Subject: Motor set for brick-built trains

Hello,

We supply electric units to a large toy manufacturer that packs them with its studded building bricks. It now wants a drive set for brick-built trains: two motor bogies, a battery box, a wireless receiver and a handset. We expect 100,000 sets a year. The price is reopened every year and only goes down. This is a cheap product, so cost matters more than looks.

The set runs at 9 V and about 7 W. Each bogie carries 0.25 kg of the child's own train. Together they should pull 1.5 N steadily at 1 m/s or more. Children also push trains by hand with the power off, and the drive must take that. Each motor needs its own speed, direction and stop on the handset. The handset should work from 10 m without aiming, with three sets in one room. The battery box should also run a motor without the handset. Children swap the leads themselves, and want two motors on one outlet.

Everything must fit common bricks: 8 mm pitch, studs 4.8 x 1.8, plates 3.2 and bricks 9.6 high, pin holes 4.9, cross axles 4.8 over arms of 1.8. The bogies turn under the child's own chassis, in such a pin hole. The track, curves included, has 37.5 mm between rail heads that are 2.5 mm wide.

A bogie may be 95 mm long. The battery box may cover 8 x 4 studs and stand 45 mm high. The handset must suit a child's hands: 110 x 100 x 50 mm at most. The whole set should stay under 400 g with its cells, which must be ordinary dry cells from any shop. It is used indoors, on floors and carpets, from age six. EN 71 and IEC 62115 apply.

We are a plastics moulder with benches for hand assembly. We have no automatic assembly, and our moulds can have slides but no collapsing cores.

Regards,
Purchasing and Development

## Design

**What the train asks of its drive**

1. **Load cases.** Bogies, box, receiver and six cells come to about 250 g. With 0.5 kg of bricks the rails carry 0.75 kg x 9.81 = 7.4 N. A pull of 1.5 N then needs a friction of 0.2. With no body on, it needs 1.5 / 2.5 = 0.6, which bare plastic won't give. So all eight wheels are driven, and each has a rubber ring.

2. **Ratio.** Each motor stalls at 12 mN m and turns at 8,000 rpm free. At a quarter of stall it gives 3 mN m at 6,000 rpm. Through 3.38 to 1, at an assumed efficiency of 0.84, that is 8.5 mN m at the axles. On a ring of about 17.7 mm it makes 0.96 N a bogie, 1.9 N in all, at 1.6 m/s. Both motors then draw about 0.8 A, or 7.2 W. This is with 9 V at the motors. Cells, leads, driver and thermistor let a stalled motor draw only 0.9 A, not 1.3, so they have about 9 / 0.9 - 9 / 1.3 = 3.1 ohm. At 1.5 N and 0.65 A they take 2 V, and the train still does about 1.3 m/s.

**Two axles from one motor, under a roof of studs**

3. **Motor lengthwise, with crown gears.** A 9-tooth pinion at each shaft end drives an 18-tooth crown. A 13-tooth spur on the crown's back drives a 22-tooth axle gear. The crowns lie on opposite sides of the shaft, so both axles turn the same way.
 - *Motor crosswise, spur gears.* Can, bosses and pinion take 21 + 3 + 2.7 = 26.7 of the 28.6 mm between the walls. That leaves no second gear plane, so the ratio is that of axle gear to pinion. The floor lies 6.3 under the axle and allows 23 teeth: 2.56 to 1. The same pull then takes a third more motor torque, and idlers must bridge the 24 mm to each axle.
 - *Worms.* They are compact, but lock when a child pushes the train.

4. **A short can.** The shelves need two stud rows at each end, so the raised middle is 47.8 long and its end walls' inner faces lie 22.7 from the centre. With a 21 mm can the crown's rim reaches 22.4. A 25 mm can would put it at 24.4, through the wall.

5. **Plain bearings.** Crowns run on 2 mm steel pins in forks of the upper shell, shut in by posts of the lower one. The axle gear is a barrel whose journals run in seats split between the shells. A common cross axle goes through it, so a wheel or axle can be changed by hand.

6. **Pivot.** A slit pin with a 5.15 bead springs through a 4.9 hole in a 3.2 plate, and lifts the bogie with the chassis. In a beam the hole runs to 7, and the bead, at 5 to 6, only rubs: that needs a longer pin.

7. **Wheels on the rail.** The ring covers 19.0 to 20.7 from the track's middle, and the rail head 18.75 to 21.25. The flanges stand outside the rails, with about 0.3 mm of side play each.

**Nine volts inside 8 x 4 studs**

8. **Six AAA cells, in two columns of three.** Three AA cells on top of each other take 43.5 mm, and with the 2.9 floor 46.4: over 45 before there is a lid. AA cells throughout would also add about 9 x 11.5 = 103 g and break the 400 g. AAA cells run down sooner; the running time is to be measured and put to the buyer.

9. **The board lies between the top cells.** It is a strip 10 wide, which widens only beyond the cells' end. This keeps the box at four bricks, 38.4 plus studs.

10. **Cells without mistakes.** A shoulder stands 0.6 over each plus contact, so only a cell's nub reaches it. The covers have captive M2 screws in brass inserts. Those of the box lie 8 mm either side of its middle, between the bogies, so they can be reached without taking the bogies off.

**Leads that a child can swap**

11. **Stacking plugs.** An oblong ring replaces two studs and holds four contacts. Each plug carries the same ring on top, so a second motor plugs onto the first. A key sets the direction.

12. **Contact force.** A plug's leg bends the port's 1.2 x 0.25 bronze blade aside by 0.25 over some 4.4 mm. 3EId/L³ with 110 GPa gives about 1.5 N. The root sees some 530 MPa, so the strip must be spring-hard. A moulded comb bears this force, and the solder carries only current.

13. **Cable pull.** At the bogie an elbow moulded on the ribbon is shut in between the shells. It leads the live cores over the axle, behind a guard wall. In a plug, a tooth bows the ribbon and a rib pinches it.

**Control from anywhere in the room**

14. **Radio.** Infrared needs a window and a clear view, which a brick body or a sofa takes away. Radio passes the closed ABS caps, and each unit has a wire aerial inside. A four-place slider on handset and receiver separates the sets.

15. **Handset.** Three AAA cells lie side by side between the grips, under one board. Two endless dials, two stop caps and two direction switches serve the two outputs.

16. **Box alone.** A dial and a switch under the lid tell a small controller what to do, so motor current never passes the switch. The power button stands just clear of a receiver on the last two stud rows. The direction switch doesn't: the receiver covers it.

17. **Stall.** A thermistor on each motor holds 0.5 A. Cold, it trips near 1 A, while a motor stalled on these cells draws about 0.9 A. It therefore lies on the can and trips once that has warmed.

**Making 100,000 a year**

- *Shells, wheels, plugs, caps and knobs:* ABS, injection moulded. Tall walls lean 0.6 degrees. Slides form wheel grooves, plug windows and the pin holes of receiver and handset. Brick fits need moulds that hold 0.015 mm.
- *Gears:* pinions and axle gears in acetal, crowns in PA6, so that unlike plastics run together. Cross axles are acetal.
- *Light pipe:* polycarbonate, moulded. *Cable stop:* PVC, moulded on the ribbon.
- *Traction rings:* natural rubber, pressed in a mould and stretched 5% into their groove.
- *Plug and port contacts:* phosphor bronze. *Cell contacts:* 0.3 steel. Both are stamped and nickel plated.
- *Boards:* FR4, etched and reflowed.
- *Bought:* motors, thermistors, capacitors, gear pins, encoders, dial sensor, switches, snap domes, springs, screws, washers, inserts and cells.

**Bench order**

1. Turn the bogie's upper shell over, thread the ribbon through its shelf and lay in the stop. Solder the live cores to the motor and its thermistor. Mesh motor, crowns and axle gears in a nest and set them in together. Close with the lower shell and four screws; push in axles and wheels.
2. Fit the bogies' plugs only now, as they can't pass the slot in the shelf: solder the cores to the contacts in each plug base, then snap on the top.
3. Fit port blades, light pipe and button to the box lid, then the board. Screw on the cradle with its contacts, add cells, and close the tub from below.
4. Wire the receiver's three boards on the bench. Fit blades, main board with slider and cap, then output boards; close the base over the lead, whose plug is fitted like the others.
5. Build the handset's top around its board, screw on the bottom, add cells, and hook in the door.

**Check against the brief**

- 9 V, 7 W: met by calculation, 7.2 W.
- 0.25 kg a bogie: it rests on the roof, not the pin; to be tested.
- Pull and speed: by calculation 1.5 N at about 1.3 m/s on fresh cells, but under 1 m/s below some 1.3 V a cell. Steady pull isn't shown: on a can at 60 C the thermistor holds about 0.5 x 0.65 = 0.33 A, just what each motor draws. The can's heat must be measured; if it gets that warm, a larger thermistor and a stall cut-off in the driver are needed.
- Pushing by hand: no worm locks the train, but the crown teeth must be tried from the wheels.
- Separate speed, direction and stop: each motor has its own controls and outlet; the firmware is to be tested.
- 10 m without aiming: to be tested, with the carrier frequency.
- Three sets in a room: there are four channels; to be tested.
- Box without handset: to be tested; the receiver must come off to reach the direction switch. That must move clear or be left out, as the dial has seven steps each way from stop.
- Swapped leads: contact wear is to be tested.
- Two motors on one outlet: within the bridge's current by calculation, but not yet shown for heat. The plugs stack, and each of the receiver's outlets has its own bridge for 1.8 A, like the box's. Two motors draw 0.8 A at full load, too much for a driver that bears 0.7 A steadily, and at most 2 x 0.9 = 1.8 A when stalled. At 0.5 ohm or less the bridge gives off 0.8² x 0.5 = 0.3 W at full load, but up to 1.8² x 0.5 = 1.6 W in a stall, until the thermistors trip. Its heat in the closed housing is to be tested; if it is too much, the bridge needs less resistance. Its price is to be worked out, as is the stress in the 0.15 strip that meets a stacked plug.
- Brick fits: met in the drawn sizes, except that the pivot needs a longer pin to latch in a beam; to be gauged on first mouldings. The bogies' sides have no pin holes: the motor behind them would leave a depth of 5.85 mm, and a standard pin latches at 7. The brief asks for none there; a child can build only on the bogie's studs, sockets and end clips.
- Track: straight rails fit. Curves are missed as drawn: the box is pressed onto both bogies and holds them in line. It must sit on the child's chassis instead, over bogies that turn on their pins. Even then curves are to be tested; 0.3 mm of side play is the design's weakest point.
- Bogie: met, 85.8 mm over its clips.
- Box: met, 63.8 x 31.8 x 40.2 mm over the studs.
- Handset: met, 95.8 x 84.2 x 42.5 mm over rails and ball pins.
- Mass: 355 g by an estimate at the low end for such units; to be weighed.
- Ordinary cells: met.
- Floors and carpets: to be tested; there are no seals, and fluff can reach the axles.
- EN 71, IEC 62115: captive screws are in; the rest is to be tested.
- Tooling limits: met, slides only.
- Price: not costed.
- 100,000 a year by hand: not shown; the bench minutes for each set are to be worked out.

design.py (build123d, millimetres) builds the pieces and their assembly, and ends with product, the parts list, where each made piece names the folder of its shop programs. Its other words: bodies: what moves as one, the first standing still; joins: how the copies of a body hold; joints: a tree, each at 0 in the pose drawn; flexible: thin and springy; stops: copies that meet at the end of a range; couples: gears, screws, belts and cables; cables: drawn only; order: each copy with the way it comes from, and how far; show: about six seconds of the product at work; set: formed after fitting; bends: pressed aside as the other moves; yearly: how many are made in a year; spec: the ratings, loads, sizes and flows of such a product; drives: what moves each axis; tools: tool points with their payload. Part 1 of 3:

FILE: design.py
"""Building-brick train drive set: two motor bogies, a battery box, a radio receiver and a handset."""

import functools
import math

from build123d import *


# ---- The brick system: every stud, socket, pin hole and cross mates with common building bricks
PITCH, PLATE, BRICK = 8, 3.2, 9.6
HALF_2, HALF_4, HALF_6, HALF_8, HALF_10 = (n * PITCH / 2 - 0.1 for n in (2, 4, 6, 8, 10))  # outlines, 0.2 under the grid
STUD_D, STUD_H = 4.8, 1.8
SOCKET_H, SOCKET_WALL = 1.9, 1.55  # the wall grips a stud by 0.05
TUBE_D, TUBE_BORE, SOCKET_PIN_D = 6.6, 4.75, 3.2
PIN_HOLE_D, PIN_SEAT_D, PIN_SEAT_H = 4.9, 6.2, 0.8
PIN_LATCH = PITCH - 0.2 - PIN_SEAT_H  # a standard pin's lip springs out this far behind the face
CROSS_D, CROSS_ARM, CROSS_GRIP = 4.8, 1.8, 0.03
WALL, FLOOR_TOP = 1.2, 2.9  # FLOOR_TOP: inside face of a floor that has sockets under it
DRAFT, NO_DRAFT_TO = 0.6, 3  # brick walls taller than 3 lean by the draft
SCREW_D, PILOT_D, CLEAR_D, BOSS_D, HEAD_ROOM_D, WELL_D = 2, 1.6, 2.3, 4.2, 4.3, 6.3  # screws for plastics
SMALL_SCREW_D, SMALL_PILOT_D, SMALL_CLEAR_D = 1.6, 1.3, 1.9
COVER_SCREW_L, WAIST_D, WAIST_L = 8, 1.4, 5  # captive M2 screws of the cell covers (IEC 62115)
KEEPER_D, KEEPER_BORE, KEEPER_T = 4, 1.55, 0.5  # a retaining washer lies in a recess under the cover; the screw is first driven through it, and from then on carries it on its waist
INSERT_D, INSERT_L, INSERT_DEPTH, INSERT_BOSS_D = 3, 4, 4.7, 6.4  # their brass inserts; INSERT_DEPTH: from the screw's seat
LEAD_IN = 0.3

# ---- Gearing: motor pinion 9, crown 18, spur 13, axle gear 22, so 3.38 to 1
MODULE, PRESSURE_ANGLE, BACKLASH = 0.5, 20, 0.05
PINION_Z, CROWN_Z, SPUR_Z, AXLE_GEAR_Z = 9, 18, 13, 22
PINION_SHIFT, SPUR_SHIFT, MESH_ANGLE = 0.3, 0.2, 40
PINION_TIP_D, PINION_L, PINION_X = 5.7, 2.7, 12.2
CROWN_D, CROWN_HUB_D, CROWN_BORE = 10.2, 3.9, 2.1
CROWN_HUB_Y, CROWN_TIP_Y, CROWN_ROOT_Y, CROWN_BACK_Y, SPUR_END_Y, THRUST_Y = -1.1, 1.9, 3, 4, 8, 8.3
CROWN_FLOAT, CROWN_ROOM = 0.2, 0.3  # at the hub's free end, and round the rim
# Face-gear teeth: radius, width at the tip, width at the root. They lie outside radius 4.23, where the crown's pitch equals the pinion's
# base pitch, and are eased at both ends, so that the mesh also turns from the wheels; contact ratio 1.2 with all play taken up
CROWN_TOOTH = [(4.3, 0.26, 0.78), (4.6, 0.36, 1.2), (5.05, 0.22, 1.5)]
AXLE_GEAR_Y = (4.5, 7.7)
BARREL_D, JOURNAL_D, JOURNAL_L, BARREL_HALF, BARREL_GRIP, AXLE_SEAT_D = 7, 6.6, 1.8, 15.7, 4, 6.8
GEAR_PIN_D, GEAR_PIN_L = 2, 28
MOTOR_D, MOTOR_FLATS, MOTOR_L, MOTOR_CAP_L, MOTOR_BOSS_D, MOTOR_BOSS_L, MOTOR_SHAFT_D = 20.1, 15.1, 21, 5, 6.1, 1.5, 2
TAG_X, TAG_Y, TAG_Z = -7.5, 3.5, 1.7  # the motor's solder tags hang under its end cap
DISC_T, CAPACITOR_Z, LEAD_D = 1.8, 2.5, 0.5

# ---- Bogie
AXLE_X, AXLE_Z = 3 * PITCH, 7.4
BOGIE_X = 7 * PITCH  # the box covers the inner shelf of each bogie
BOGIE_SEAM, SHELF_Z, BOGIE_H, BOGIE_FLOOR = 2.4, 5 * PLATE, 7 * PLATE, 1.1
BOGIE_WALL, BOGIE_ROOF = 1.6, 1.5
SHELF_STUDS = [(s * x, y) for s in (-1, 1) for x in (28, 36) for y in (-12, -4, 4, 12)]
PIVOT_H, PIVOT_BORE, PIVOT_SLIT, PIVOT_SLIT_H = 6, 2.8, 1.2, 5
PIVOT_BEAD_D, PIVOT_BEAD_H, PIVOT_BEAD_W = 5.15, 1, 3.2  # it clicks through a 4.9 pin hole
ROOF_DIMPLES = [(-15, -8), (15, 8)]
AXLE_TAB_W, TAB_LEAN = 9.4, 0.7
CLIP_Y, CLIP_W, CLIP_OUT, CLIP_H = 12, 6, 3, 5.4
BOGIE_SCREWS = [(x, y) for x in (-12.9, 12.9) for y in (-10.8, 10.8)]
BOGIE_SCREW_SEAT = 5
CABLE_X, CABLE_OUT_X, CABLE_NOTCH = -24.75, -23.3, (1.5, 6)  # the ribbon in its stop, and in the notch, where it clears a standard plate on the shelf
CABLE_LEAN, CABLE_BEND_R, CABLE_RAMP = 35, 3.75, (0.7, 1.9)  # its way from the one to the other
CABLE_STOP_X, CABLE_STOP_Y, CABLE_STOP_H, CABLE_STOP_FLOOR = (-26.5, -23), (-3.6, 7.7), 3.4, 1
DUCT_Y, DUCT_W, GUARD_XS, GUARD_T = 5.3, 2.7, (-29, -20.25), 1.3  # the motor's two cores pass the gears here, behind a wall on each side of the axle
STOP_RIB_Y = (-1.5, 2.8)  # the rib behind the stop stands between the crown's teeth and the duct
CABLE_STOP_Z = SHELF_Z - WALL - CABLE_STOP_H
CABLE_LEAVES_X = CABLE_OUT_X - CABLE_BEND_R * (1 - math.cos(math.radians(CABLE_LEAN)))  # at the top of the stop
MESH_DISTANCE = MODULE * (SPUR_Z + AXLE_GEAR_Z) / 2
CROWN_X = AXLE_X - MESH_DISTANCE * math.cos(math.radians(MESH_ANGLE))
MOTOR_Z = AXLE_Z + MESH_DISTANCE * math.sin(math.radians(MESH_ANGLE))
THERMISTOR_Z = MOTOR_Z - MOTOR_FLATS / 2 - DISC_T / 2  # it lies on the can and takes its heat
HANGER_YS = (CROWN_HUB_Y - CROWN_FLOAT - WALL, THRUST_Y)  # the two ribs that carry a gear pin; the mesh holds the crown against the second
BULKHEAD_X, BULKHEAD_HALF = MOTOR_L / 2 + 0.05, 8.4
AXLE_L = 6 * PITCH - 0.2
WHEEL_Y, WHEEL_W, FLANGE_D, TREAD_D, WHEEL_HUB_D = 16.3, 7.6, 23.6, 16.6, 6.6  # the treads lie over rails of 37.5 gauge
WHEEL_WEB, WHEEL_RIBS, WHEEL_RIB_W, WHEEL_SPOKES = (0.9, 2.1), 3, 0.9, 10
RING_Z, RING_W, RING_BORE, RING_D, GROOVE_D = 2.7, 1.7, 15.1, 17.1, 15.8  # the traction ring as moulded; its groove stretches it by 5%

# ---- Plug and port: an oblong ring stands in for two studs and holds the contacts 9 V, C1, C2, 0 V
PORT_X, PORT_L, PORT_SLOT_W, PORT_SLOT_L = PITCH / 2, PITCH + STUD_D, 2.5, 9.6
CONTACTS = [(1, 2.6), (-1, 0.9), (1, -0.9), (-1, -2.6)]  # side of the slot, place along it
CONTACT_T, CONTACT_W, CONTACT_WING, CONTACT_WAY = 0.25, 1.2, 2, 1.4  # CONTACT_WAY: the width of a contact's hole in a wall
CONTACT_X = 0.6  # inner face of a port's blade at rest; a plug's leg bends it aside by the blade's own thickness
PLUG_CONTACT_T = 0.15  # thinner, as its short upper end must give way to a plug that is stacked on it
PLUG_CONTACT_X = CONTACT_X + CONTACT_T - PLUG_CONTACT_T
CONTACT_KNEE_Z, CONTACT_TOE, CONTACT_TOE_ANGLE, CONTACT_BEND_R = 0.9, 0.8, 40, 0.3  # the leg's lead-in
BLADE_H, BLADE_ROOT, BLADE_GRIP = 6.5, 1.4, 0.02  # a port's blade, over its board: the comb grips its root, and it presses with about 1.4 N
COMB_W, COMB_L = 4.4, 9.6
PLUG_H, PLUG_TAIL_X, PLUG_TAIL_HALF, PLUG_NOSE = 2 * PLATE, 12.9, 4, 0.8
KEY_X, KEY_H = 1.8, STUD_H - 0.1  # the key beside a port; on a plug it is the top of the tail
TAIL_ROOM, TONGUE_TOP, TAIL_CABLE_TOP, TAIL_TOOTH = 2.95, 3.7, 5, 0.5
LATCH_T, LATCH_NECK, LATCH_SLIT, LATCH_BARB_L, LATCH_BARB = 1, 1.2, 1, 1.2, 0.35  # the base's spring arms give 0.28, at a strain of 2.4%
PLUG_DECK, PLUG_CEILING, PLUG_RIB_Z = 3, PLUG_H - WALL, 4.4
PLUG_WINDOWS = [(-5.5, -2.5, 3.5, 4.7), (2.5, 5.5, 3.5, 4.7)]
TAIL_WINDOW = (8.6, 10.8, 2.8, 3.9)
CORE_D, CORE_PITCH, WIRE_D, CABLE_PINCH = 1.25, 1.3, 0.9, 0.3  # four-core ribbon; hook-up wire; what a clamp squeezes the ribbon by

# ---- Cells (IEC LR03, AAA) and their contacts
CELL_D, CELL_L, CELL_PITCH = 10.3, 44.3, 10.5
STRIP_T, DIMPLE_D, DIMPLE_H, SEAT_HALF = 0.3, 2.5, 0.5, 3.3  # a plus nub bears on a dimple; at a minus end the dimple centres a spring
SPRING_L, SPRING_BASE_D, SPRING_TOP_D, SPRING_WIRE = 2.3, 6.4, 3.2, 0.45  # fitted; 6 long when free, it presses the standard's cells with 3 to 4.3 N and nests flat
BAY_HALF, BAY_RELIEF = (CELL_L + SPRING_L + DIMPLE_H) / 2 + STRIP_T, 0.12  # BAY_RELIEF: an end wall stands back by what its draft gains behind a contact
TANG_HALF, TANG_END, BARB, BARB_BITE, CONTACT_SLOT = 1.5, 5, 0.2, 0.045, 0.36
HOLDER_HALF, HOLDER_H, SHOULDER_R = 2.8, 1.5, 2.2  # at a plus end the holder is a shoulder 0.6 over the dimple: only the nub (0.8 at least) passes it
SOLDER_TAG_HALF, SOLDER_TAG_END, SOLDER_HOLE_V = 1.1, 5.1, 4.1
BRIDGE_BAR, BRIDGE_TANG = (-4.2, -2.4), 1
SIGN_L, SIGN_W, SIGN_AT = 3.6, 1, 16.2  # polarity signs, from the middle of each cell
DOME_D, DOME_H, DOME_T, DOME_TRAVEL = 7, 0.5, 0.07, 0.4  # a cap at rest holds its dome a little down

# ---- Battery box
BOX_H, TUB_H = 4 * BRICK, 4 * BRICK - PLATE
LID_CEILING = BOX_H - WALL
BOX_PORT_X, BOX_DIAL_D, BOX_DIAL_STEPS, BOX_DIAL_STEP = -20, 10.4, 7, 18  # seven steps each way from stop
BOX_DIAL_TURN, DIAL_LUG, DIAL_LUG_R = BOX_DIAL_STEPS * BOX_DIAL_STEP, 48, (6.2, 8)  # a lug on its flange meets a curved rib under the lid at each end
BUTTON_X, BUTTON_W, BUTTON_PROUD = 12.6, 6.4, 0.7  # clear of a receiver on the last two rows
LAMP_AT, LAMP_SIZE, PIPE_W, JACK_X = (BUTTON_X, 7), (4.4, 1.6), 2, 26
BOX_SWITCH_AT = (3 * PITCH, 7.5)  # the lever stands proud, and moves inside the tube of a brick that is built over it
SENSOR_W, SENSOR_H, SENSOR_FOOT_X = 11, 2.1, 6.3  # the position sensor under the dial
SENSOR_FEET = [(-SENSOR_FOOT_X, y) for y in (-2.5, 0, 2.5)] + [(SENSOR_FOOT_X, 0)]
CRADLE_X, CELL_Y, CRADLE_HALF, CRADLE_TOP, SPINE_TOP, SPINE_T = -5, 9, 14.2, 32.7, 30.4, 2.4
CRADLE_TAIL_X, CRADLE_RIB_XS, CRADLE_SHELF = 28.8, (-11, -3, 5, 13), 2  # the ribs are placed from the cells' middle
DRIVER_ROOM = 1.9  # half the width of a screwdriver's way through the cradle
CELL_ZS = [8.2 + row * CELL_PITCH for row in range(3)]
TUB_SCREWS = [(-PITCH, 0), (PITCH, 0)]  # inside two of the tubes, between the bogies
BOX_BOARD_Z, BOX_BOARD_T = 32.8, 0.8
BOX_BOARD = [(-29, -5), (20.2, -5), (20.2, -12.8), (29.3, -12.8), (29.3, 12.8), (20.2, 12.8), (20.2, 5), (-29, 5)]
BOX_BOARD_SCREWS, BOX_WIRE_HOLES, BOX_LED_AT = [(-25, 0), (25, -5.5)], [(23.5, 11), (23.5, -11)], (18.3, 3.5)

# ---- Switches: length, width, height, lever along, lever across, lever out, travel, pins
BOX_SWITCH = (8.5, 3.7, 3.5, 2, 1.2, 3, 2, [(x, 0) for x in (-2.5, 0, 2.5)])
DIRECTION_SWITCH = (11.6, 4, 5, 2.5, 2, 4, 2.5, [(x, 0) for x in (-2.5, 0, 2.5)])
CHANNEL_SWITCH = (13, 4.4, 4.5, 2, 2, 2, 6, [(x, 0) for x in (-4, -2, 0, 2, 4)])
CHANNEL_STEP, CHANNEL_SET = 2, 1  # four places; both sliders stand at the second, 1 from the middle
SWITCH_HOLE_D, LUG_HOLE_D, CONTACT_PIN_D, WIRE_HOLE_D, AERIAL_HOLE_D, SLIDER_GAP = 0.9, 1.6, 1.3, 1, 0.8, 0.5
SLIDER_L, SLIDER_W, KNOB_W, WINDOW_L, WINDOW_W = 21, 8.6, 6.9, 14.6, 7.3
ENCODER_W, ENCODER_H, ENCODER_ROTOR_D, STEM_D, STEM_FLAT = 12, 4.5, 7, 4, 1.3
ENCODER_PINS, ENCODER_LUGS = [(x, -7) for x in (-2.5, 0, 2.5)], [(x, 0) for x in (-6.2, 6.2)]

# ---- Receiver: its front, with the slider, faces -x
RECEIVER_X, TOWER_H, STEP_H, CAP_TOP = 4 * PITCH, 10 * PLATE, BRICK, 4 * BRICK
RECEIVER_SEAM = [(-PITCH, BRICK), (0, 2 * PLATE)]  # the joint falls from the front to the step
CAP_HALF, CAP_BOTTOM, CAP_BACK = 7, 6.6, -1.9
RECEIVER_PIN_Z, RECEIVER_WINDOW_Z = 5.8, 18
RECEIVER_SEAT_H = PIN_SEAT_H - 0.2  # the thin land beside the cap fills no deeper; the gap between two bricks takes the rest of a pin's collar
RECEIVER_PIN_END = -HALF_4 + PIN_LATCH  # a standard pin's lip latches behind this face
TOWER_STUDS = [(x, y) for x in (-12, -4) for y in (-12, 12)]
OUTPUT_YS = (-PITCH, PITCH)
RECEIVER_SCREWS, RECEIVER_SCREW_SEAT = [(4, -12), (4, 12)], 3.7
RECEIVER_SLIDER_X = -13.2  # the back of the slider's plate
MAIN_BOARD_X, MAIN_BOARD_T, MAIN_BOARD_HALF, MAIN_BOARD_Z = RECEIVER_SLIDER_X + SLIDER_GAP + CHANNEL_SWITCH[2], 1, 14.1, (9.4, 30.7)
MAIN_PAD_Z, MAIN_PAD_YS, MAIN_AERIAL = 11.2, (-6.8, 0, 6.8), (4.5, 29.2)
OUTPUT_BOARD, OUTPUT_BOARD_Z, OUTPUT_BOARD_T, OUTPUT_PAD_X = (-4.7, 2.3, -5.4, 5.4), 4, 0.8, -3.1  # about its port
OUTPUT_RESTS = [y + s * 4.5 for y in OUTPUT_YS for s in (-1, 1)]
LEAD_Z = 2 * PLATE - CORE_PITCH / 2

# ---- Handset: the origin lies under the middle between the dials, the nose points to +y
HAND_WALL, HAND_SEAM, FACE_Z, HAND_CEILING, LIP_H = 2.2, 21, 29, 27.2, 1.2
HAND_NOSE, HAND_SHOULDER, HAND_WAIST, HAND_HEEL, HAND_HORN, HAND_ARCH = (0, 23.6), (39.4, 18.8), (43.7, -18), (40, -52.4), (24.7, -56.6), (0, -40.3)
BROW_Z = FACE_Z - 0.4
TOP_FACETS = [[(0, 17.5, BROW_Z), (30, 17.5, BROW_Z), (0, 23.6, 26.2)],  # three points on each facet of the right half
              [(34.6, 13.4, BROW_Z), (32.8, 20.5, 27.4), (39.4, 18.8, 23.2)],
              [(39.6, -14, BROW_Z), (36, -46, 26.8), (43.7, -23, 23.6)],
              [(34, -32, BROW_Z), (19.3, -36.3, BROW_Z), (36, -46, 26.8)],
              [(36, -46, 26.8), (20.5, -48.7, 27), (24.7, -56.6, 22.8)]]
GRIP_FACET = [(42.5, 0, 9), (42.5, -30, 9), (37.5, 0, 0)]
BELLY_Z, BELLY_HALF, GRIP_X, HAND_LEAN = 3.5, 22.5, 29, 5
DECK_R, DECK_EDGE, DECK_BORDER = 17.5, [(41, -4), (34, -32.8), (19.3, -37.1), (17, -31.5)], 1.7
STUD_BAY, STUD_BAY_Z, HAND_STUDS = [(17, -31.4), (19.4, -38), (20.6, -52)], 26.6, [(x, -36) for x in (-12, -4, 4, 12)]
STRIP_HALF, STRIP_END, STRIP_Z, NOSE_BACK, NOSE_TIP, NOSE_Z = 7.7, -19.9, 29.9, 9.6, 27.6, 30.1
NOSE_EARS, NOSE_PANEL, NOSE_PANEL_Y = (13, 17), 8.6, 17.8
DIAL_X, DIAL_D, DIAL_FLUTES, DIAL_TOP, DIAL_SOCKET = 3 * PITCH, 27.8, 6, 35.2, 6.2
DIAL_SKIN = [(DIAL_D / 2 - 0.1, 30), (11.3, 32.9), (5.9, 34.3)]
BALL_D, BALL_Z, NECK_D = 5.8, 4.4, 3.2
TICK_ANGLES, ARROW_ANGLE, TICK_R = (9, 15, 21, 27, 33), 41, 16.9
STOP_Y, STOP_W, STOP_TOP = -24, 8.4, 30.6
DIRECTION_X, DIRECTION_SLOT, TURN_MARK_X = 12.2, (2.5, 6.6), 7.6
HAND_WINDOW_Y, HAND_SLIDER_Z = -8.6, HAND_SEAM + CHANNEL_SWITCH[2] + SLIDER_GAP
RAIL_X, RAIL_H, RAIL_YS = HALF_6 + 3 * PITCH, 7.4, [PITCH - n * PITCH for n in range(7)]
RAIL_Z = HAND_SEAM - 0.3 - RAIL_H / 2
RAIL_ROOT, RAIL_INSIDE, RAIL_PIN_END = 39.5, 38, RAIL_X - PIN_LATCH
RAIL_SLOT_YS, RAIL_SLOT_W, RAIL_SLOT_WALL = RAIL_YS[:3] + RAIL_YS[-2:], 5.5, 0.9  # the holes where the side wall curves in
HAND_SCREWS, HAND_SCREW_SEAT = [(s * 34, y) for s in (-1, 1) for y in (14, -27)], 17.9
HAND_BOARD_T, HAND_BOARD = 1.6, [(37.5, -30.6), (37.5, 14.5), (35.2, 17.1)]
HAND_BOARD_Z = HAND_SEAM - HAND_BOARD_T
HAND_WIRE_HOLES, HAND_AERIAL = [(10.5, 15.6), (-10.5, -16)], (-3.5, 13.5)
BAY_Y, BAY_W, HAND_CELL_Z, BAY_TOP = -9.8, 32.4, 8.9, 14.3
DOOR_HALF, DOOR_Y, DOOR_T, DOOR_SCREW_Y, HOOK_X = 21.2, (-36.6, 20.6), 1.7, 17.3, (18.6, 21)

RIM_Z, TOWER_EDGE = AXLE_Z + FLANGE_D / 2, (HALF_4 - 0.27, SHELF_Z + BOX_H + TOWER_H)
LEAN = math.degrees(math.atan2(WHEEL_Y + WHEEL_W - TOWER_EDGE[0], TOWER_EDGE[1] - RIM_Z))
HANDSET_AT = (3, -37)


# ======== Sketches and features
def rect(x0, x1, y0, y1, r=0):
    with BuildSketch() as sketch:
        with Locations(((x0 + x1) / 2, (y0 + y1) / 2)):
            if r:
                RectangleRounded(abs(x1 - x0), abs(y1 - y0), r)
            else:
                Rectangle(abs(x1 - x0), abs(y1 - y0))
    return sketch.sketch


def centred(x, y, length, width, r=0):
    return rect(x - length / 2, x + length / 2, y - width / 2, y + width / 2, r)


def discs(places, d):
    with BuildSketch() as sketch:
        with Locations(*places):
            Circle(d / 2)
    return sketch.sketch


def polygon(points):
    turning = sum(a[0] * b[1] - a[1] * b[0] for a, b in zip(points, points[1:] + points[:1]))
    with BuildSketch() as sketch:
        Polygon(*(points if turning > 0 else points[::-1]), align=None)
    return sketch.sketch


def both_halves(points):
    """The outline whose right half is given."""
    return points + [(-x, y) for x, y in points[::-1]]


def shrunk(sketch, by):
    with BuildSketch() as smaller:
        add(sketch)
        if by:
            offset(amount=-by, kind=Kind.INTERSECTION)
    return smaller.sketch


def barrel_shape(width, y0, y1, bulge0, bulge1):
    """Straight sides and arched ends; y0 and y1 are the ends' middles."""
    half = width / 2
    with BuildSketch() as sketch:
        with BuildLine():
            ThreePointArc((-half, y0 + bulge0), (0, y0), (half, y0 + bulge0))
            Line((half, y0 + bulge0), (half, y1 - bulge1))
            ThreePointArc((half, y1 - bulge1), (0, y1), (-half, y1 - bulge1))
            Line((-half, y1 - bulge1), (-half, y0 + bulge0))
        make_face()
    return sketch.sketch


def cross(less=0, d=CROSS_D, arm=CROSS_ARM):
    with BuildSketch() as sketch:
        Rectangle(2 * d, arm - less)
        Rectangle(arm - less, 2 * d)
        Circle((d - less) / 2, mode=Mode.INTERSECT)
    return sketch.sketch


def polar(r, degrees):
    return r * math.cos(math.radians(degrees)), r * math.sin(math.radians(degrees))


def sector(inner, outer, middle, angle):
    """A piece of a ring, so many degrees wide about the direction middle."""
    inside, outside = ([polar(r, middle + way * angle / 2) for way in (-1, 0, 1)] for r in (inner, outer))
    with BuildSketch() as sketch:
        with BuildLine():
            ThreePointArc(*outside)
            Line(outside[2], inside[2])
            ThreePointArc(*inside[::-1])
            Line(inside[0], outside[0])
        make_face()
    return sketch.sketch


def gear_outline(teeth, shift, tip_d=None, turn=0):
    """Involute teeth; the first points along the angle turn."""
    angle, pitch_r = math.radians(PRESSURE_ANGLE), MODULE * teeth / 2
    base_r, root_r = pitch_r * math.cos(angle), pitch_r - MODULE * (1.25 - shift)
    tip_r = tip_d / 2 if tip_d else pitch_r + MODULE * (1 + shift)
    involute = lambda a: math.tan(a) - a
    at_base = (MODULE * (math.pi / 2 + 2 * shift * math.tan(angle)) - BACKLASH) / (2 * pitch_r) + involute(angle)
    half = lambda r: math.degrees(at_base - involute(math.acos(min(base_r / r, 1))))
    flank = [root_r, (max(root_r, base_r) + tip_r) / 2 - 0.1, tip_r]
    with BuildSketch() as sketch:
        with BuildLine():
            for tooth in range(teeth):
                mid = turn + tooth * 360 / teeth
                rising, falling = ([polar(r, mid + side * half(r)) for r in flank] for side in (-1, 1))
                ThreePointArc(*rising)
                Line(rising[2], falling[2])
                ThreePointArc(*falling[::-1])
                Line(falling[0], polar(root_r, mid + 360 / teeth - half(root_r)))
        make_face()
    return sketch.sketch


SIDE = Plane.XZ  # a sketch in x and z; its heights run along -y
END = Plane.YZ  # a sketch in y and z; its heights run along x


def pad(sketch, start, end, on=Plane.XY, draft=None, mode=Mode.ADD):
    """Extrudes a sketch from the height start to end. A tall pad narrows toward its end by the draft."""
    if draft is None:
        draft = DRAFT if abs(end - start) > NO_DRAFT_TO + 0.001 else 0
    plane = on.offset(start)
    if end < start:
        sketch, plane = sketch.mirror(Plane.XZ), Plane(plane.origin, plane.x_dir, -plane.z_dir)
    faces = [plane * (face if face.normal_at().Z > 0 else -face) for face in sketch.faces()]
    extrude(faces, abs(end - start), taper=draft, mode=mode)


def pocket(sketch, mouth, floor, on=Plane.XY, draft=None):
    pad(sketch, mouth, floor, on, draft, Mode.SUBTRACT)


def turned(points, mode=Mode.ADD, arc=360):
    """Revolves a profile of (radius, z) about z."""
    revolve(Plane.XZ * polygon(points), Axis.Z, arc, mode=mode)


def studs(places, z):
    pad(discs(places, STUD_D), z, z + STUD_H)


def sockets(half_x, half_y):
    """The hollow underside of a brick, with a tube between each four studs."""
    pocket(rect(-half_x + SOCKET_WALL, half_x - SOCKET_WALL, -half_y + SOCKET_WALL, half_y - SOCKET_WALL), 0, SOCKET_H)
    along, across = (round(2 * half / PITCH) - 1 for half in (half_x, half_y))
    with BuildSketch() as tubes:
        with GridLocations(PITCH, PITCH, along, across):
            Circle(TUBE_D / 2)
            Circle(TUBE_BORE / 2, mode=Mode.SUBTRACT)
    pad(tubes.sketch, SOCKET_H, 0)


def contact_holes(x, y, inner=CONTACT_X - 0.02, outer=PORT_SLOT_W / 2):
    """The contacts' inner faces lie against the land between the two rows of holes."""
    with BuildSketch() as holes:
        for side, along in CONTACTS:
            add(rect(x + side * inner, x + side * outer, y + along - CONTACT_WAY / 2, y + along + CONTACT_WAY / 2))
    return holes.sketch


def port(x, y, z, key=0):
    """The ring that a plug is pressed onto. Its key, on the side where the cable leaves, keeps the plug from going on the wrong way round."""
    pad(centred(x, y, STUD_D, PORT_L, 2), z, z + STUD_H)
    if key:
        pad(rect(x + key * KEY_X, x + key * (HALF_2 - PORT_X - 0.1), y - PLUG_TAIL_HALF, y + PLUG_TAIL_HALF), z, z + KEY_H)
    pocket(centred(x, y, PORT_SLOT_W, PORT_SLOT_L, 0.8), z + STUD_H, z)


def contact_comb(x, y, z, board):
    """A block from the wall under a port down to its board. Each blade is pushed up through a funnel; a throat sets its place and bears its
    spring force, so that the solder carries only current. Above the throat its way opens outward."""
    inner, outer, wide, root = CONTACT_X, CONTACT_X + CONTACT_T - BLADE_GRIP, PORT_SLOT_W / 2, board + BLADE_ROOT
    funnel = [(inner - LEAD_IN, board), (inner, board + LEAD_IN), (inner, root), (outer, root), (outer, board + BLADE_ROOT / 2), (wide, board)]
    pad(centred(x, y, COMB_W, COMB_L), z - WALL, board)
    for side, along in CONTACTS:
        mid = y + along
        pocket(polygon([(x + side * u, v) for u, v in funnel]), -mid - CONTACT_WING / 2, -mid + CONTACT_WING / 2, SIDE)
        ends = ((root, 0, outer), (z, 0.04, wide))
        loft([Plane.XY.offset(h) * rect(x + side * (inner - more), x + side * back, mid - CONTACT_WAY / 2 - more, mid + CONTACT_WAY / 2 + more) for h, more, back in ends], ruled=True, mode=Mode.SUBTRACT)


def countersink(d, z, way):
    """The lead-in of a bore along z; way points into the piece."""
    turned([(0, z), (d / 2 + LEAD_IN, z), (d / 2, z + way * LEAD_IN), (0, z + way * LEAD_IN)], Mode.SUBTRACT)


def mouth(middle, z, width):
    """The lead-in of a fork or half seat that is open downward at z."""
    return polygon([(middle + u, v) for u, v in both_halves([(width / 2 + LEAD_IN, z), (width / 2 - LEAD_IN, z + 3 * LEAD_IN)])])


def insert_hole(places, face, seat):
    """For a captive screw whose head bears at the height seat: its washer's recess, room for its thread to draw back into, then the insert's hole."""
    pocket(discs(places, KEEPER_D + 0.2), face, face + KEEPER_T + 0.1)
    pocket(discs(places, INSERT_D + 0.2), face, seat + INSERT_DEPTH)
    pocket(discs(places, INSERT_D), seat + INSERT_DEPTH, seat + INSERT_DEPTH + INSERT_L + 1, draft=0)


def channel_ticks(x, y):
    """The four places of a channel slider."""
    with BuildSketch() as ticks:
        with Locations((x, y)), GridLocations(0, CHANNEL_STEP, 1, 4):
            Rectangle(1.4, 0.7)
    return ticks.sketch


def facets(corners, inset, keep):
    """Slices the part along a plane through three corners, and along its mirror image."""
    for side in (1, -1):
        a, b, c = (Vector(side * x, y, z) for x, y, z in corners)
        up = (b - a).cross(c - a).normalized()
        up = up if up.Z > 0 else -up
        split(bisect_by=Plane(a, z_dir=up).offset(-inset if keep == Keep.BOTTOM else inset), keep=keep)


# ======== Bogie
@functools.cache
def bogie_body(share):
    """The upper shell's outer body (share 0), or the room in it (share 1 of each wall taken off)."""
    side, step = share * BOGIE_WALL, share * WALL
    with BuildPart() as body:
        pad(rect(-HALF_10 + side, HALF_10 - side, -HALF_4 + side, HALF_4 - side), BOGIE_SEAM, BOGIE_H - share * BOGIE_ROOF)
        for end in (-1, 1):
            pocket(rect(end * (HALF_6 - step), end * 50, -20, 20), BOGIE_H, SHELF_Z - step)
    return body.part


def tab_outlines(gap):
    with BuildSketch() as tabs:
        for x in (-AXLE_X, AXLE_X):
            top, foot = AXLE_TAB_W / 2 + gap, AXLE_TAB_W / 2 + TAB_LEAN + gap
            add(polygon([(x - foot, BOGIE_SEAM), (x + foot, BOGIE_SEAM), (x + top, AXLE_Z), (x - top, AXLE_Z)]))
    return tabs.sketch


def side_holes(side, mode):
    """The axle seats of one side wall; the two shells share them. The motor leaves no depth for a pin hole between them."""
    pad(discs([(-AXLE_X, AXLE_Z), (AXLE_X, AXLE_Z)], AXLE_SEAT_D), -side * 17, -side * 13.5, SIDE, 0, mode)


@functools.cache
def side_notches():
    with BuildPart() as notches:
        for side in (-1, 1):
            pad(tab_outlines(0.1), side * 17, side * 13.5, SIDE, 0)
            side_holes(side, Mode.ADD)
    return notches.part


@functools.cache
def cable_way():
    """A slot in the shelf, and a ramp that leads the ribbon from it into the notch in the end wall."""
    (depth, width), (run, rise), floor = CABLE_NOTCH, CABLE_RAMP, SHELF_Z - WALL
    back = depth - HALF_6
    with BuildPart() as notch:
        pad(rect(CABLE_X - CORE_PITCH / 2, back, -width / 2, width / 2), BOGIE_H, floor)
        pocket(polygon([(back - run, floor), (back, floor), (back, floor + rise)]), -width, width, SIDE, 0)
    return notch.part


def make_bogie_upper_shell():
    ceiling, tip, bead_r = BOGIE_H - BOGIE_ROOF, BOGIE_H + PIVOT_H, PIVOT_BEAD_D / 2
    notch_x, notch_half = -HALF_6 + CABLE_NOTCH[0], CABLE_NOTCH[1] / 2
    (stop_x0, stop_x1), (stop_y0, stop_y1) = ((low - 0.1, high + 0.1) for low, high in (CABLE_STOP_X, CABLE_STOP_Y))
    with BuildPart() as bead:
        turned([(0, tip - PIVOT_BEAD_H), (bead_r - LEAD_IN, tip - PIVOT_BEAD_H), (bead_r, tip - PIVOT_BEAD_H + LEAD_IN), (bead_r, tip - 0.5), (bead_r - LEAD_IN, tip), (0, tip)])
        pad(centred(0, 0, PIVOT_BEAD_W, PITCH), tip - PIVOT_BEAD_H, tip, mode=Mode.INTERSECT)
    with BuildPart() as shell:
        add(bogie_body(0))
        add(bogie_body(1), mode=Mode.SUBTRACT)
        add(side_notches(), mode=Mode.SUBTRACT)
        studs(SHELF_STUDS, SHELF_Z)
        pocket(discs(ROOF_DIMPLES, 2.6), BOGIE_H, BOGIE_H - 0.15)
        # The ribbon's notch; the wall behind it is hollowed for the crown
        pad(rect(-HALF_6 + 0.8, notch_x + WALL, -notch_half - WALL, notch_half + WALL), ceiling, SHELF_Z - WALL)
        pocket(discs([(-CROWN_X, MOTOR_Z)], CROWN_D + 2 * CROWN_ROOM), -STOP_RIB_Y[0], notch_half + WALL, SIDE, 0)
        add(cable_way(), mode=Mode.SUBTRACT)
        # Ribs round the cable stop
        for x0, x1, y0, y1 in ((stop_x0 - 1, stop_x0, stop_y0 - 1, stop_y1 + 1), (stop_x0, -HALF_6, stop_y0 - 1, stop_y0), (stop_x0, -HALF_6, stop_y1, stop_y1 + 1), (stop_x1, stop_x1 + WALL, *STOP_RIB_Y)):
            pad(rect(x0, x1, y0, y1), SHELF_Z - WALL, SHELF_Z - WALL - 1)
        # The pivot pin, whose two halves spring into a pin hole of the user's chassis and turn there; a rib under it bears on the motor
        pocket(discs([(0, 0)], PITCH), BOGIE_H, BOGIE_H - 0.2)
        pad(discs([(0, 0)], STUD_D), BOGIE_H - 0.2, tip)
        add(bead.part)
        pocket(discs([(0, 0)], PIVOT_BORE), tip, BOGIE_H)
        pocket(centred(0, 0, PITCH, PIVOT_SLIT), tip, tip - PIVOT_SLIT_H)
        pad(centred(0, 0, 2, 12), ceiling, MOTOR_Z + MOTOR_FLATS / 2 + 0.03)
        pad(discs(BOGIE_SCREWS, BOSS_D), ceiling, BOGIE_SCREW_SEAT + WALL)
        for end in (-1, 1):
            # A wall behind the gears, and ribs under the shelf
            pad(rect(end * 30.8, end * 32.1, -15, 15), SHELF_Z - WALL, BOGIE_SEAM + 1)
            for y in (-PITCH, 0, PITCH):
                pad(rect(end * 31.5, end * (HALF_10 - 0.8), y - 0.65, y + 0.65), SHELF_Z - WALL, BOGIE_SEAM + 2)
            # Upper halves of the motor's seats, from wall to wall, and a rib on its flat
            pad(rect(end * BULKHEAD_X, end * (BULKHEAD_X + WALL + 0.1), -15, 15), ceiling, MOTOR_Z)
            pocket(discs([(0, MOTOR_Z)], MOTOR_BOSS_D + 0.06), end * 10, end * 12.5, END)
            pocket(mouth(0, MOTOR_Z, MOTOR_BOSS_D + 0.06), end * 10, end * 12.5, END)
            pad(centred(end * 5, 0, WALL, 12), ceiling, MOTOR_Z + MOTOR_FLATS / 2 + 0.03)
            # Forked hangers for the gear pin, and a pad at each of its ends
            for y in HANGER_YS:
                pad(rect(end * (CROWN_X - 2.1), end * (CROWN_X + 2.1), end * y, end * (y + WALL)), ceiling, MOTOR_Z - GEAR_PIN_D / 2)
            pocket(centred(end * CROWN_X, MOTOR_Z - 2, GEAR_PIN_D + 0.06, 4 + GEAR_PIN_D + 0.06, GEAR_PIN_D / 2), -10, 10, SIDE, 0)
            pocket(mouth(end * CROWN_X, MOTOR_Z - GEAR_PIN_D / 2, GEAR_PIN_D + 0.06), -10, 10, SIDE, 0)
            for side in (-1, 1):
                pad(rect(end * (CROWN_X - 0.9), end * (CROWN_X + 0.9), side * (GEAR_PIN_L / 2 + 0.1), side * 15), ceiling, MOTOR_Z - 1.5)
        pocket(discs(BOGIE_SCREWS, PILOT_D), BOGIE_SCREW_SEAT + WALL, ceiling - 5)
    return shell.part


def make_bogie_lower_shell():
    lip = BOGIE_WALL + 0.1
    with BuildPart() as tabs:
        for side in (-1, 1):
            pad(tab_outlines(0), side * 17, side * 13.5, SIDE, 0)
        add(bogie_body(0), mode=Mode.INTERSECT)
        pocket(rect(-HALF_10, HALF_10, -14.1, 14.1), AXLE_Z, 0)
    with BuildPart() as shell:
        pad(rect(-HALF_10, HALF_10, -HALF_4, HALF_4), 0, BOGIE_SEAM)
        pad(rect(-HALF_10 + lip, HALF_10 - lip, -HALF_4 + lip, HALF_4 - lip), BOGIE_SEAM, BOGIE_SEAM + 0.8)
        pocket(rect(-32.4, 32.4, -13, 13), BOGIE_SEAM + 0.8, BOGIE_FLOOR, draft=1)
        add(tabs.part)
        pad(discs(BOGIE_SCREWS, WELL_D + 0.2), BOGIE_FLOOR, BOGIE_SCREW_SEAT + WALL, draft=1)
        for end in (-1, 1):
            side_holes(end, Mode.SUBTRACT)
            # Sockets for four studs under each end
            pocket(rect(end * (4 * PITCH + SOCKET_WALL), end * (HALF_10 - SOCKET_WALL), -HALF_4 + SOCKET_WALL, HALF_4 - SOCKET_WALL), 0, SOCKET_H)
            pad(discs([(end * 4.5 * PITCH, y * PITCH) for y in (-1, 0, 1)], SOCKET_PIN_D), SOCKET_H, 0)
            # Clips for the side frames
            for y in (-CLIP_Y, CLIP_Y):
                pad(rect(end * HALF_10, end * (HALF_10 + CLIP_OUT), y - CLIP_W / 2, y + CLIP_W / 2), 0, BOGIE_SEAM)
                pad(rect(end * (HALF_10 + 1.5), end * (HALF_10 + CLIP_OUT - 0.3), y - CLIP_W / 2 + 0.3, y + CLIP_W / 2 - 0.3), BOGIE_SEAM, CLIP_H, draft=3)
                pocket(centred(end * (HALF_10 + 1), y, 1.8, CLIP_W - 2.2), 0, 1.3)
            # Lower halves of the motor's seats, parted for the cable
            for side in (-1, 1):
                pad(rect(end * BULKHEAD_X, end * (BULKHEAD_X + WALL + 0.2), side * 1.4, side * BULKHEAD_HALF), BOGIE_FLOOR, MOTOR_Z)
            pocket(discs([(0, MOTOR_Z)], MOTOR_BOSS_D + 0.06), end * 10, end * 12.5, END)
            # Posts that shut the gear pin in, and cheeks beside the axle gear
            for y, reach in zip(HANGER_YS, (1.7, 2.9)):
                pad(rect(end * (CROWN_X - reach), end * (CROWN_X + 1.7), end * (y - 0.05), end * (y + WALL + 0.05)), BOGIE_FLOOR, MOTOR_Z - GEAR_PIN_D / 2 - 0.03)
            for y in (AXLE_GEAR_Y[0] - 0.15 - WALL, AXLE_GEAR_Y[1] + 0.15):
                pad(rect(end * (AXLE_X - 3), end * (AXLE_X + 3), end * y, end * (y + WALL)), BOGIE_FLOOR, AXLE_Z - BARREL_D / 2 - 0.3)
        # Two walls hold the cable stop up against the shelf, as a bridge over the axle; the inner one shields the cores from it
        for x, y in zip(GUARD_XS, (CABLE_STOP_Y[0] + 1, 2.2)):
            pad(rect(x, x + GUARD_T, y, CABLE_STOP_Y[1]), BOGIE_FLOOR, CABLE_STOP_Z)
        for x in (4.5, 8):  # ribs under the motor's flat
            pad(centred(x, 0, WALL, 12), BOGIE_FLOOR, MOTOR_Z - MOTOR_FLATS / 2 - 0.03)
        pocket(discs(BOGIE_SCREWS, HEAD_ROOM_D), 0, BOGIE_SCREW_SEAT)
        pocket(discs(BOGIE_SCREWS, CLEAR_D), BOGIE_SCREW_SEAT, BOGIE_SCREW_SEAT + WALL)
    return shell.part


def make_cable_stop():
    """An elbow that is moulded onto the ribbon and shut in between the shells, so that neither a pull nor a push gets past it. It takes the
    two live cores sideways, away from the crown gear, and over the axle. x and y are the bogie's."""
    (x0, x1), (y0, y1), spout = CABLE_STOP_X, CABLE_STOP_Y, GUARD_XS[1] + 1
    duct, ribbon_half = (DUCT_Y - DUCT_W / 2, DUCT_Y + DUCT_W / 2), 2 * CORE_PITCH
    with BuildPart() as stop:
        for back, z0, z1 in ((GUARD_XS[0], 0, CABLE_STOP_FLOOR), (x0, CABLE_STOP_FLOOR, CABLE_STOP_H)):  # flange, body
            pad(polygon([(back, y0), (x1, y0), (x1, duct[0] - 1), (spout, duct[0] - 1), (spout, y1), (back, y1)]), z0, z1)
        with BuildSketch(mode=Mode.PRIVATE) as way:
            add(rect(CABLE_X - CORE_PITCH / 2, CABLE_X + CORE_PITCH / 2, -ribbon_half, duct[1]))
            add(rect(CABLE_X, spout, *duct))
        pocket(way.sketch, CABLE_STOP_H, CABLE_STOP_FLOOR)
        # The ribbon leaves it leaning toward the notch
        cos, sin = polar(1, CABLE_LEAN)
        wall, lip = CABLE_X + CORE_PITCH / 2, CABLE_LEAVES_X + CORE_D / 2 / cos
        pocket(polygon([(wall, CABLE_STOP_H), (lip, CABLE_STOP_H), (wall, CABLE_STOP_H - (lip - wall) * cos / sin)]), -ribbon_half, ribbon_half, SIDE, 0)
        pocket(rect(GUARD_XS[1], spout, *duct), CABLE_STOP_FLOOR, 0)
    return stop.part


def make_pinion():
    """It is pressed on until it is flush with the shaft's end."""
    with BuildPart() as pinion:
        pad(gear_outline(PINION_Z, PINION_SHIFT, PINION_TIP_D), 0, PINION_L)
        pocket(discs([(0, 0)], MOTOR_SHAFT_D - 0.06), 0, PINION_L)
        countersink(MOTOR_SHAFT_D - 0.06, 0, 1)
    return pinion.part


def make_crown_gear():
    """Heights are measured from the motor's axis. A gap of the crown faces the pinion, a tooth of the spur the axle. A collar takes the mesh's thrust."""
    with BuildPart() as tooth:
        loft([END.offset(r) * polygon([(-tip / 2, CROWN_TIP_Y), (tip / 2, CROWN_TIP_Y), (root / 2, CROWN_ROOT_Y), (-root / 2, CROWN_ROOT_Y)]) for r, tip, root in CROWN_TOOTH], ruled=True)
    with BuildPart() as gear:
        pad(discs([(0, 0)], CROWN_D), CROWN_ROOT_Y, CROWN_BACK_Y)
        with PolarLocations(0, CROWN_Z, 180 / CROWN_Z):
            add(tooth.part)
        pad(discs([(0, 0)], CROWN_HUB_D), CROWN_ROOT_Y, CROWN_HUB_Y)
        pad(gear_outline(SPUR_Z, SPUR_SHIFT, turn=MESH_ANGLE), CROWN_BACK_Y, SPUR_END_Y, draft=0)
        pad(discs([(0, 0)], CROWN_HUB_D + 2 * LEAD_IN), SPUR_END_Y, THRUST_Y)
        pocket(discs([(0, 0)], CROWN_BORE), CROWN_HUB_Y, THRUST_Y, draft=0)
        countersink(CROWN_BORE, THRUST_Y, -1)
    return gear.part


def make_axle_gear():
    journal, shoulder = JOURNAL_D / 2, BARREL_HALF - JOURNAL_L
    with BuildPart() as gear:
        turned([(0, -BARREL_HALF), (journal, -BARREL_HALF), (journal, -shoulder), (BARREL_D / 2, AXLE_GEAR_Y[0]), (BARREL_D / 2, AXLE_GEAR_Y[1]), (journal, shoulder), (journal, BARREL_HALF), (0, BARREL_HALF)])
        pad(gear_outline(AXLE_GEAR_Z, -SPUR_SHIFT), *AXLE_GEAR_Y, draft=0)
        pocket(cross(CROSS_GRIP), -BARREL_GRIP, BARREL_GRIP, draft=0)
        for end in (-1, 1):  # the cross grips in the middle and opens toward both mouths
            pocket(cross(CROSS_GRIP), end * BARREL_GRIP, end * BARREL_HALF, draft=-DRAFT)
    return gear.part


def make_cross_axle():
    r, half = CROSS_D / 2, AXLE_L / 2
    with BuildPart() as axle:
        turned([(0, -half), (r - 0.5, -half), (r, -half + 0.7), (r, half - 0.7), (r - 0.5, half), (0, half)])
        pad(cross(d=2 * CROSS_D), -half, half, draft=0, mode=Mode.INTERSECT)
    return axle.part


def make_wheel():
    """The tread's face lies at z = 0; the hollow side with its three ribs looks up."""
    hub, tread, flange, groove = WHEEL_HUB_D / 2, TREAD_D / 2, FLANGE_D / 2, GROOVE_D / 2
    with BuildPart() as wheel:
        turned([(0, 0), (hub, 0), (hub + 0.1, WHEEL_WEB[0]), (7, WHEEL_WEB[0]), (7.2, 0), (tread - 0.3, 0), (tread, 0.3), (tread, RING_Z), (groove, RING_Z), (groove, RING_Z + RING_W), (tread, RING_Z + RING_W),
                (tread, 5), (flange, 6.9), (flange, WHEEL_W), (flange - 0.9, WHEEL_W), (7.7, 5.9), (7, 5.9), (6.6, WHEEL_WEB[1]), (hub + 0.1, WHEEL_WEB[1]), (hub, WHEEL_W), (0, WHEEL_W)])
        with BuildPart(mode=Mode.PRIVATE) as rib:
            pad(rect(hub - 0.3, flange, -WHEEL_RIB_W / 2 - 0.05, WHEEL_RIB_W / 2 + 0.05), WHEEL_WEB[1] - 0.1, WHEEL_W - 0.1)
            turned([(0, 0), (7.4, 0), (7.4, 5.2), (flange - 0.5, 7.2), (flange - 0.5, WHEEL_W), (0, WHEEL_W)], Mode.INTERSECT)
        with PolarLocations(0, WHEEL_RIBS):
            add(rib.part)
        with BuildSketch(mode=Mode.PRIVATE) as spokes:
            with PolarLocations(5.2, WHEEL_SPOKES):
                Rectangle(4.4, 0.9)
        pad(spokes.sketch, WHEEL_WEB[0], 0.3)
        pocket(cross(CROSS_GRIP), 0, WHEEL_W, draft=0)
        turned([(0, 0), (CROSS_D / 2 + LEAD_IN, 0), (CROSS_ARM / 2, 2 * LEAD_IN), (0, 2 * LEAD_IN)], Mode.SUBTRACT)  # lead-in; the wheel is pressed on flush with the axle's end
    return wheel.part


def make_traction_ring():
    with BuildPart() as ring:
        turned([(RING_BORE / 2, 0), (RING_D / 2 - 0.2, 0), (RING_D / 2, 0.2), (RING_D / 2, RING_W - 0.2), (RING_D / 2 - 0.2, RING_W), (RING_BORE / 2, RING_W)])
    return ring.part


def make_motor():
    """Flat-can motor along x, with a bearing boss at each end."""
    half = MOTOR_L / 2
    with BuildPart() as motor:
        for less, x0, x1 in ((0, -half + MOTOR_CAP_L, half), (0.3, -half, -half + MOTOR_CAP_L)):  # can, end cap
            with BuildSketch(END.offset(x0)):
                Circle((MOTOR_D - less) / 2)
                Rectangle(2 * MOTOR_D, MOTOR_FLATS - less, mode=Mode.INTERSECT)
            extrude(amount=x1 - x0)
        fillet(motor.faces().sort_by(Axis.X)[-1].edges(), 0.9)
        pad(discs([(0, 0)], MOTOR_BOSS_D), -half - MOTOR_BOSS_L, half + MOTOR_BOSS_L, END, 0)
        pocket(discs([(0, 0)], MOTOR_SHAFT_D + 0.04), -half - MOTOR_BOSS_L, half + MOTOR_BOSS_L, END, 0)
        pocket(discs([(0, 0)], 13), -half + 2, half - 1, END, 0)  # the room in which the armature turns
        for y in (-TAG_Y, TAG_Y):
            pad(centred(TAG_X, y, 2, 0.4), -MOTOR_FLATS / 2 + 0.3, TAG_Z - MOTOR_Z, draft=0)
    return motor.part


def make_motor_rotor():
    half = PINION_X + PINION_L
    with BuildPart() as rotor:
        pad(discs([(0, 0)], MOTOR_SHAFT_D), -half, half, END, 0)
        chamfer(rotor.edges().filter_by(GeomType.CIRCLE), 0.2)
        pad(discs([(0, 0)], 12.4), -3.5, MOTOR_L / 2 - 1.1, END, 0)  # armature
        pad(discs([(0, 0)], 4), -MOTOR_L / 2 + 2.1, -3.5, END, 0)  # commutator
    return rotor.part

def disc_part(at, d, lead_ys):
    """A disc on two leads that run back to the motor's tags."""
    with BuildPart() as part:
        pad(discs([at], d), -DISC_T / 2, DISC_T / 2)
        fillet(part.edges().filter_by(GeomType.CIRCLE), 0.6)
        pad(discs([(y, 0) for y in lead_ys], LEAD_D), TAG_X - 0.8, at[0], END, 0)
    return part.part


def make_thermistor():
    return disc_part((-0.5, 2), 6, (CORE_PITCH / 2, TAG_Y - 0.2 - LEAD_D / 2))


def make_capacitor():
    return disc_part((-1, 0), 8, (-TAG_Y + 0.2 + LEAD_D / 2, TAG_Y - 0.2 - LEAD_D / 2))


def make_gear_pin():
    with BuildPart() as pin:
        pad(discs([(0, 0)], GEAR_PIN_D), 0, GEAR_PIN_L, draft=0)
        chamfer(pin.edges().filter_by(GeomType.CIRCLE), 0.2)
    return pin.part


def make_screw(d, length):
    with BuildPart() as screw:
        turned([(0, -length), (0.1 * d, -length), (d / 2, 0.8 * d - length), (d / 2, 0), (0.95 * d, 0), (0.95 * d, 0.48 * d), (0.65 * d, 0.83 * d), (0, 0.83 * d)])
        pocket(cross(d=d, arm=0.25 * d), 0.83 * d, 0.35 * d)
    return screw.part


def make_cover_screw():
    d, r, length = SCREW_D, SCREW_D / 2, COVER_SCREW_L
    with BuildPart() as screw:
        turned([(0, -length), (r - LEAD_IN, -length), (r, LEAD_IN - length), (r, -WAIST_L), (WAIST_D / 2, -WAIST_L), (WAIST_D / 2, 0), (0.95 * d, 0), (0.95 * d, 0.48 * d), (0.65 * d, 0.8 * d), (0, 0.8 * d)])
        pocket(cross(d=d, arm=0.25 * d), 0.8 * d, 0.35 * d)
    return screw.part


def make_retaining_washer():
    with BuildPart() as washer:
        turned([(KEEPER_BORE / 2, 0), (KEEPER_D / 2, 0), (KEEPER_D / 2, KEEPER_T), (KEEPER_BORE / 2, KEEPER_T)])
    return washer.part


def make_insert():
    with BuildPart() as insert:
        turned([(SCREW_D / 2, 0), (INSERT_D / 2, 0), (INSERT_D / 2, -INSERT_L), (SCREW_D / 2, -INSERT_L)])
    return insert.part


# ======== Plug: the cable leaves toward +x
@functools.cache
def plug_room():
    """The room inside; the ways under the tail, for the key or tail of what lies beneath; and the ribbon's way out under the nose."""
    inner = HALF_2 - SOCKET_WALL
    with BuildPart() as room:
        pad(rect(-inner, inner, -inner, inner), 0, PLUG_CEILING)
        pad(rect(0, PLUG_TAIL_X + 1, -TAIL_ROOM, TAIL_ROOM), STUD_H, TAIL_CABLE_TOP)
        pad(rect(HALF_2, PLUG_TAIL_X - WALL, -TAIL_ROOM + 0.04, TAIL_ROOM - 0.04), TAIL_CABLE_TOP, PLUG_H + KEY_H - WALL)
        pad(rect(inner - 0.5, PLUG_TAIL_X + 1, -PLUG_TAIL_HALF - 0.1, PLUG_TAIL_HALF + 0.1), 0, STUD_H)
        pad(rect(PLUG_TAIL_X - PLUG_NOSE, PLUG_TAIL_X + 1, -PLUG_TAIL_HALF - 0.1, PLUG_TAIL_HALF + 0.1), STUD_H, TAIL_CABLE_TOP)
    return room.part


def make_plug_top():
    with BuildPart() as top:
        pad(rect(-HALF_2, HALF_2, -HALF_2, HALF_2), 0, PLUG_H)
        pad(rect(PORT_X + KEY_X, PLUG_TAIL_X, -PLUG_TAIL_HALF, PLUG_TAIL_HALF), STUD_H, PLUG_H + KEY_H)
        fillet(top.edges().group_by(Axis.Z)[-1].sort_by(Axis.X)[-1], 1.2)
        add(plug_room(), mode=Mode.SUBTRACT)
        studs([(-PORT_X, -PITCH / 2), (-PORT_X, PITCH / 2)], PLUG_H)
        for side in (-1, 1):  # ribs behind the contacts' wings
            pad(rect(PORT_X + side * (CONTACT_X + CONTACT_T + 0.03), PORT_X + side * 2, -3.9, 3.9), PLUG_CEILING, PLUG_RIB_Z)
        port(PORT_X, 0, PLUG_H)
        pocket(contact_holes(PORT_X, 0), PLUG_H, PLUG_RIB_Z)
        for window in (*PLUG_WINDOWS, TAIL_WINDOW):
            pocket(rect(*window), -PITCH, PITCH, SIDE, 0)
    return top.part


def barb(side, y, x0, x1, z0, z1):
    pad(polygon([(side * y, z0 + 0.03), (side * (y + LATCH_BARB), z0 + 0.03), (side * (y + LATCH_BARB), z0 + 0.3), (side * y, z1)]), x0, x1, END)


def make_plug_base():
    half, land, tongue, end = HALF_2 - SOCKET_WALL - 0.1, PLUG_CONTACT_X - 0.02, TAIL_ROOM - 0.1, PLUG_TAIL_X - PLUG_NOSE
    deck, (tail_x0, tail_x1, tail_z, _) = half - LATCH_T - LATCH_SLIT, TAIL_WINDOW
    with BuildPart() as base:
        pad(rect(-half, half, -deck, deck), SOCKET_H, PLUG_DECK)
        pad(rect(-half, -half + 1, -deck, deck), PLUG_DECK, PLUG_CEILING - 0.03)
        pad(centred(0, 0, LATCH_NECK, 2 * half), SOCKET_H, PLUG_CEILING - 0.03, draft=0)
        pad(centred(PORT_X, 0, 2 * land, PORT_SLOT_L - 1.2), SOCKET_H, CONTACT_KNEE_Z + 0.2)  # backs the legs
        pocket(contact_holes(PORT_X, 0, land, land + 1), PLUG_DECK, SOCKET_H)
        # The tongue is latched in the tail's windows; there a tooth bows the ribbon up into the tail, and a rib pinches it under the nose
        pad(rect(half, end, -tongue, tongue), SOCKET_H, PLUG_DECK)
        pad(rect(HALF_2, end, -tongue, tongue), PLUG_DECK, TONGUE_TOP)
        pad(centred((tail_x0 + tail_x1) / 2, 0, 1, 2 * tongue), TONGUE_TOP, TONGUE_TOP + TAIL_TOOTH)
        pad(rect(end - 0.9, end, -tongue, tongue), TONGUE_TOP, TAIL_CABLE_TOP - CORE_PITCH + CABLE_PINCH)
        for side in (-1, 1):
            barb(side, tongue, tail_x0 + 0.15, tail_x1 - 0.15, tail_z, TONGUE_TOP)
            pad(rect(-(PITCH - STUD_D) / 2 - 0.02, (PITCH - STUD_D) / 2 + 0.02, side * (deck - WALL), side * deck), SOCKET_H, 0.2)  # grips between stud and ring
            # A spring arm on each side hangs on the cross rib in its middle, and has a barb at each end
            for z0, z1 in ((SOCKET_H, PLUG_DECK), (PLUG_DECK, PLUG_CEILING - 0.03)):
                pad(rect(-half, half, side * (half - LATCH_T), side * half), z0, z1)
            for way, (x0, x1, z0, z1) in zip((-1, 1), PLUG_WINDOWS):
                outer = max(abs(x0), abs(x1)) - 0.1
                barb(side, half, way * (outer - LATCH_BARB_L), way * outer, z0, z1 - 0.1)
    return base.part


def bent_strip(points, thickness, radius):
    """The section of a strip about its middle line, with rounded bends."""
    with BuildSketch() as section:
        with BuildLine():
            FilletPolyline(*points, radius=radius + thickness / 2)
        trace(line_width=thickness)
    return section.sketch


PLUG_CONTACT_TOP = PLUG_H + STUD_H - 0.1


def make_plug_contact():
    """x is measured from the middle of the slot. The leg meets a port's blade; the upper end is the blade for a plug stacked on this one."""
    middle, (drop, inward) = PLUG_CONTACT_X + PLUG_CONTACT_T / 2, polar(CONTACT_TOE, CONTACT_TOE_ANGLE)
    line = [(middle - inward, CONTACT_KNEE_Z - drop), (middle, CONTACT_KNEE_Z), (middle, PLUG_CONTACT_TOP)]
    with BuildPart() as contact:
        pad(bent_strip(line, PLUG_CONTACT_T, CONTACT_BEND_R), -CONTACT_W / 2, CONTACT_W / 2, SIDE)
        pad(rect(-CONTACT_WING / 2, CONTACT_WING / 2, PLUG_DECK + 0.03, PLUG_CEILING - 0.03), PLUG_CONTACT_X, PLUG_CONTACT_X + PLUG_CONTACT_T, END)
    return contact.part


PORT_CONTACT = both_halves([(0.4, -1.5), (0.5, 0), (0.9, 0), (0.9, 0.8), (CONTACT_W / 2, 1.2), (CONTACT_W / 2, BLADE_H - 0.3), (CONTACT_W / 2 - 0.2, BLADE_H)])


def make_port_contact():
    """A spring blade that is pressed into its comb up to the shoulders; the board is laid over the tapered tails and soldered."""
    with BuildPart() as contact:
        pad(polygon(PORT_CONTACT), CONTACT_X, CONTACT_X + CONTACT_T, END)
    return contact.part


def contact_places(x, y):
    return [(x + side * (CONTACT_X + CONTACT_T / 2), y + along) for side, along in CONTACTS]


# ======== Cell contacts: z points to the cell, y to the side from which the cell is put in
def barbed_tang(x, half, root, end):
    """A tang from the height root to end, with a barb on each edge."""
    barb_at, slope_to = (root + (end - root) * share for share in (0.3, 0.8))
    edge = [(half, root), (half, barb_at), (half + BARB, barb_at), (half, slope_to), (half, end)]
    return [(x + u, v) for u, v in both_halves(edge)]
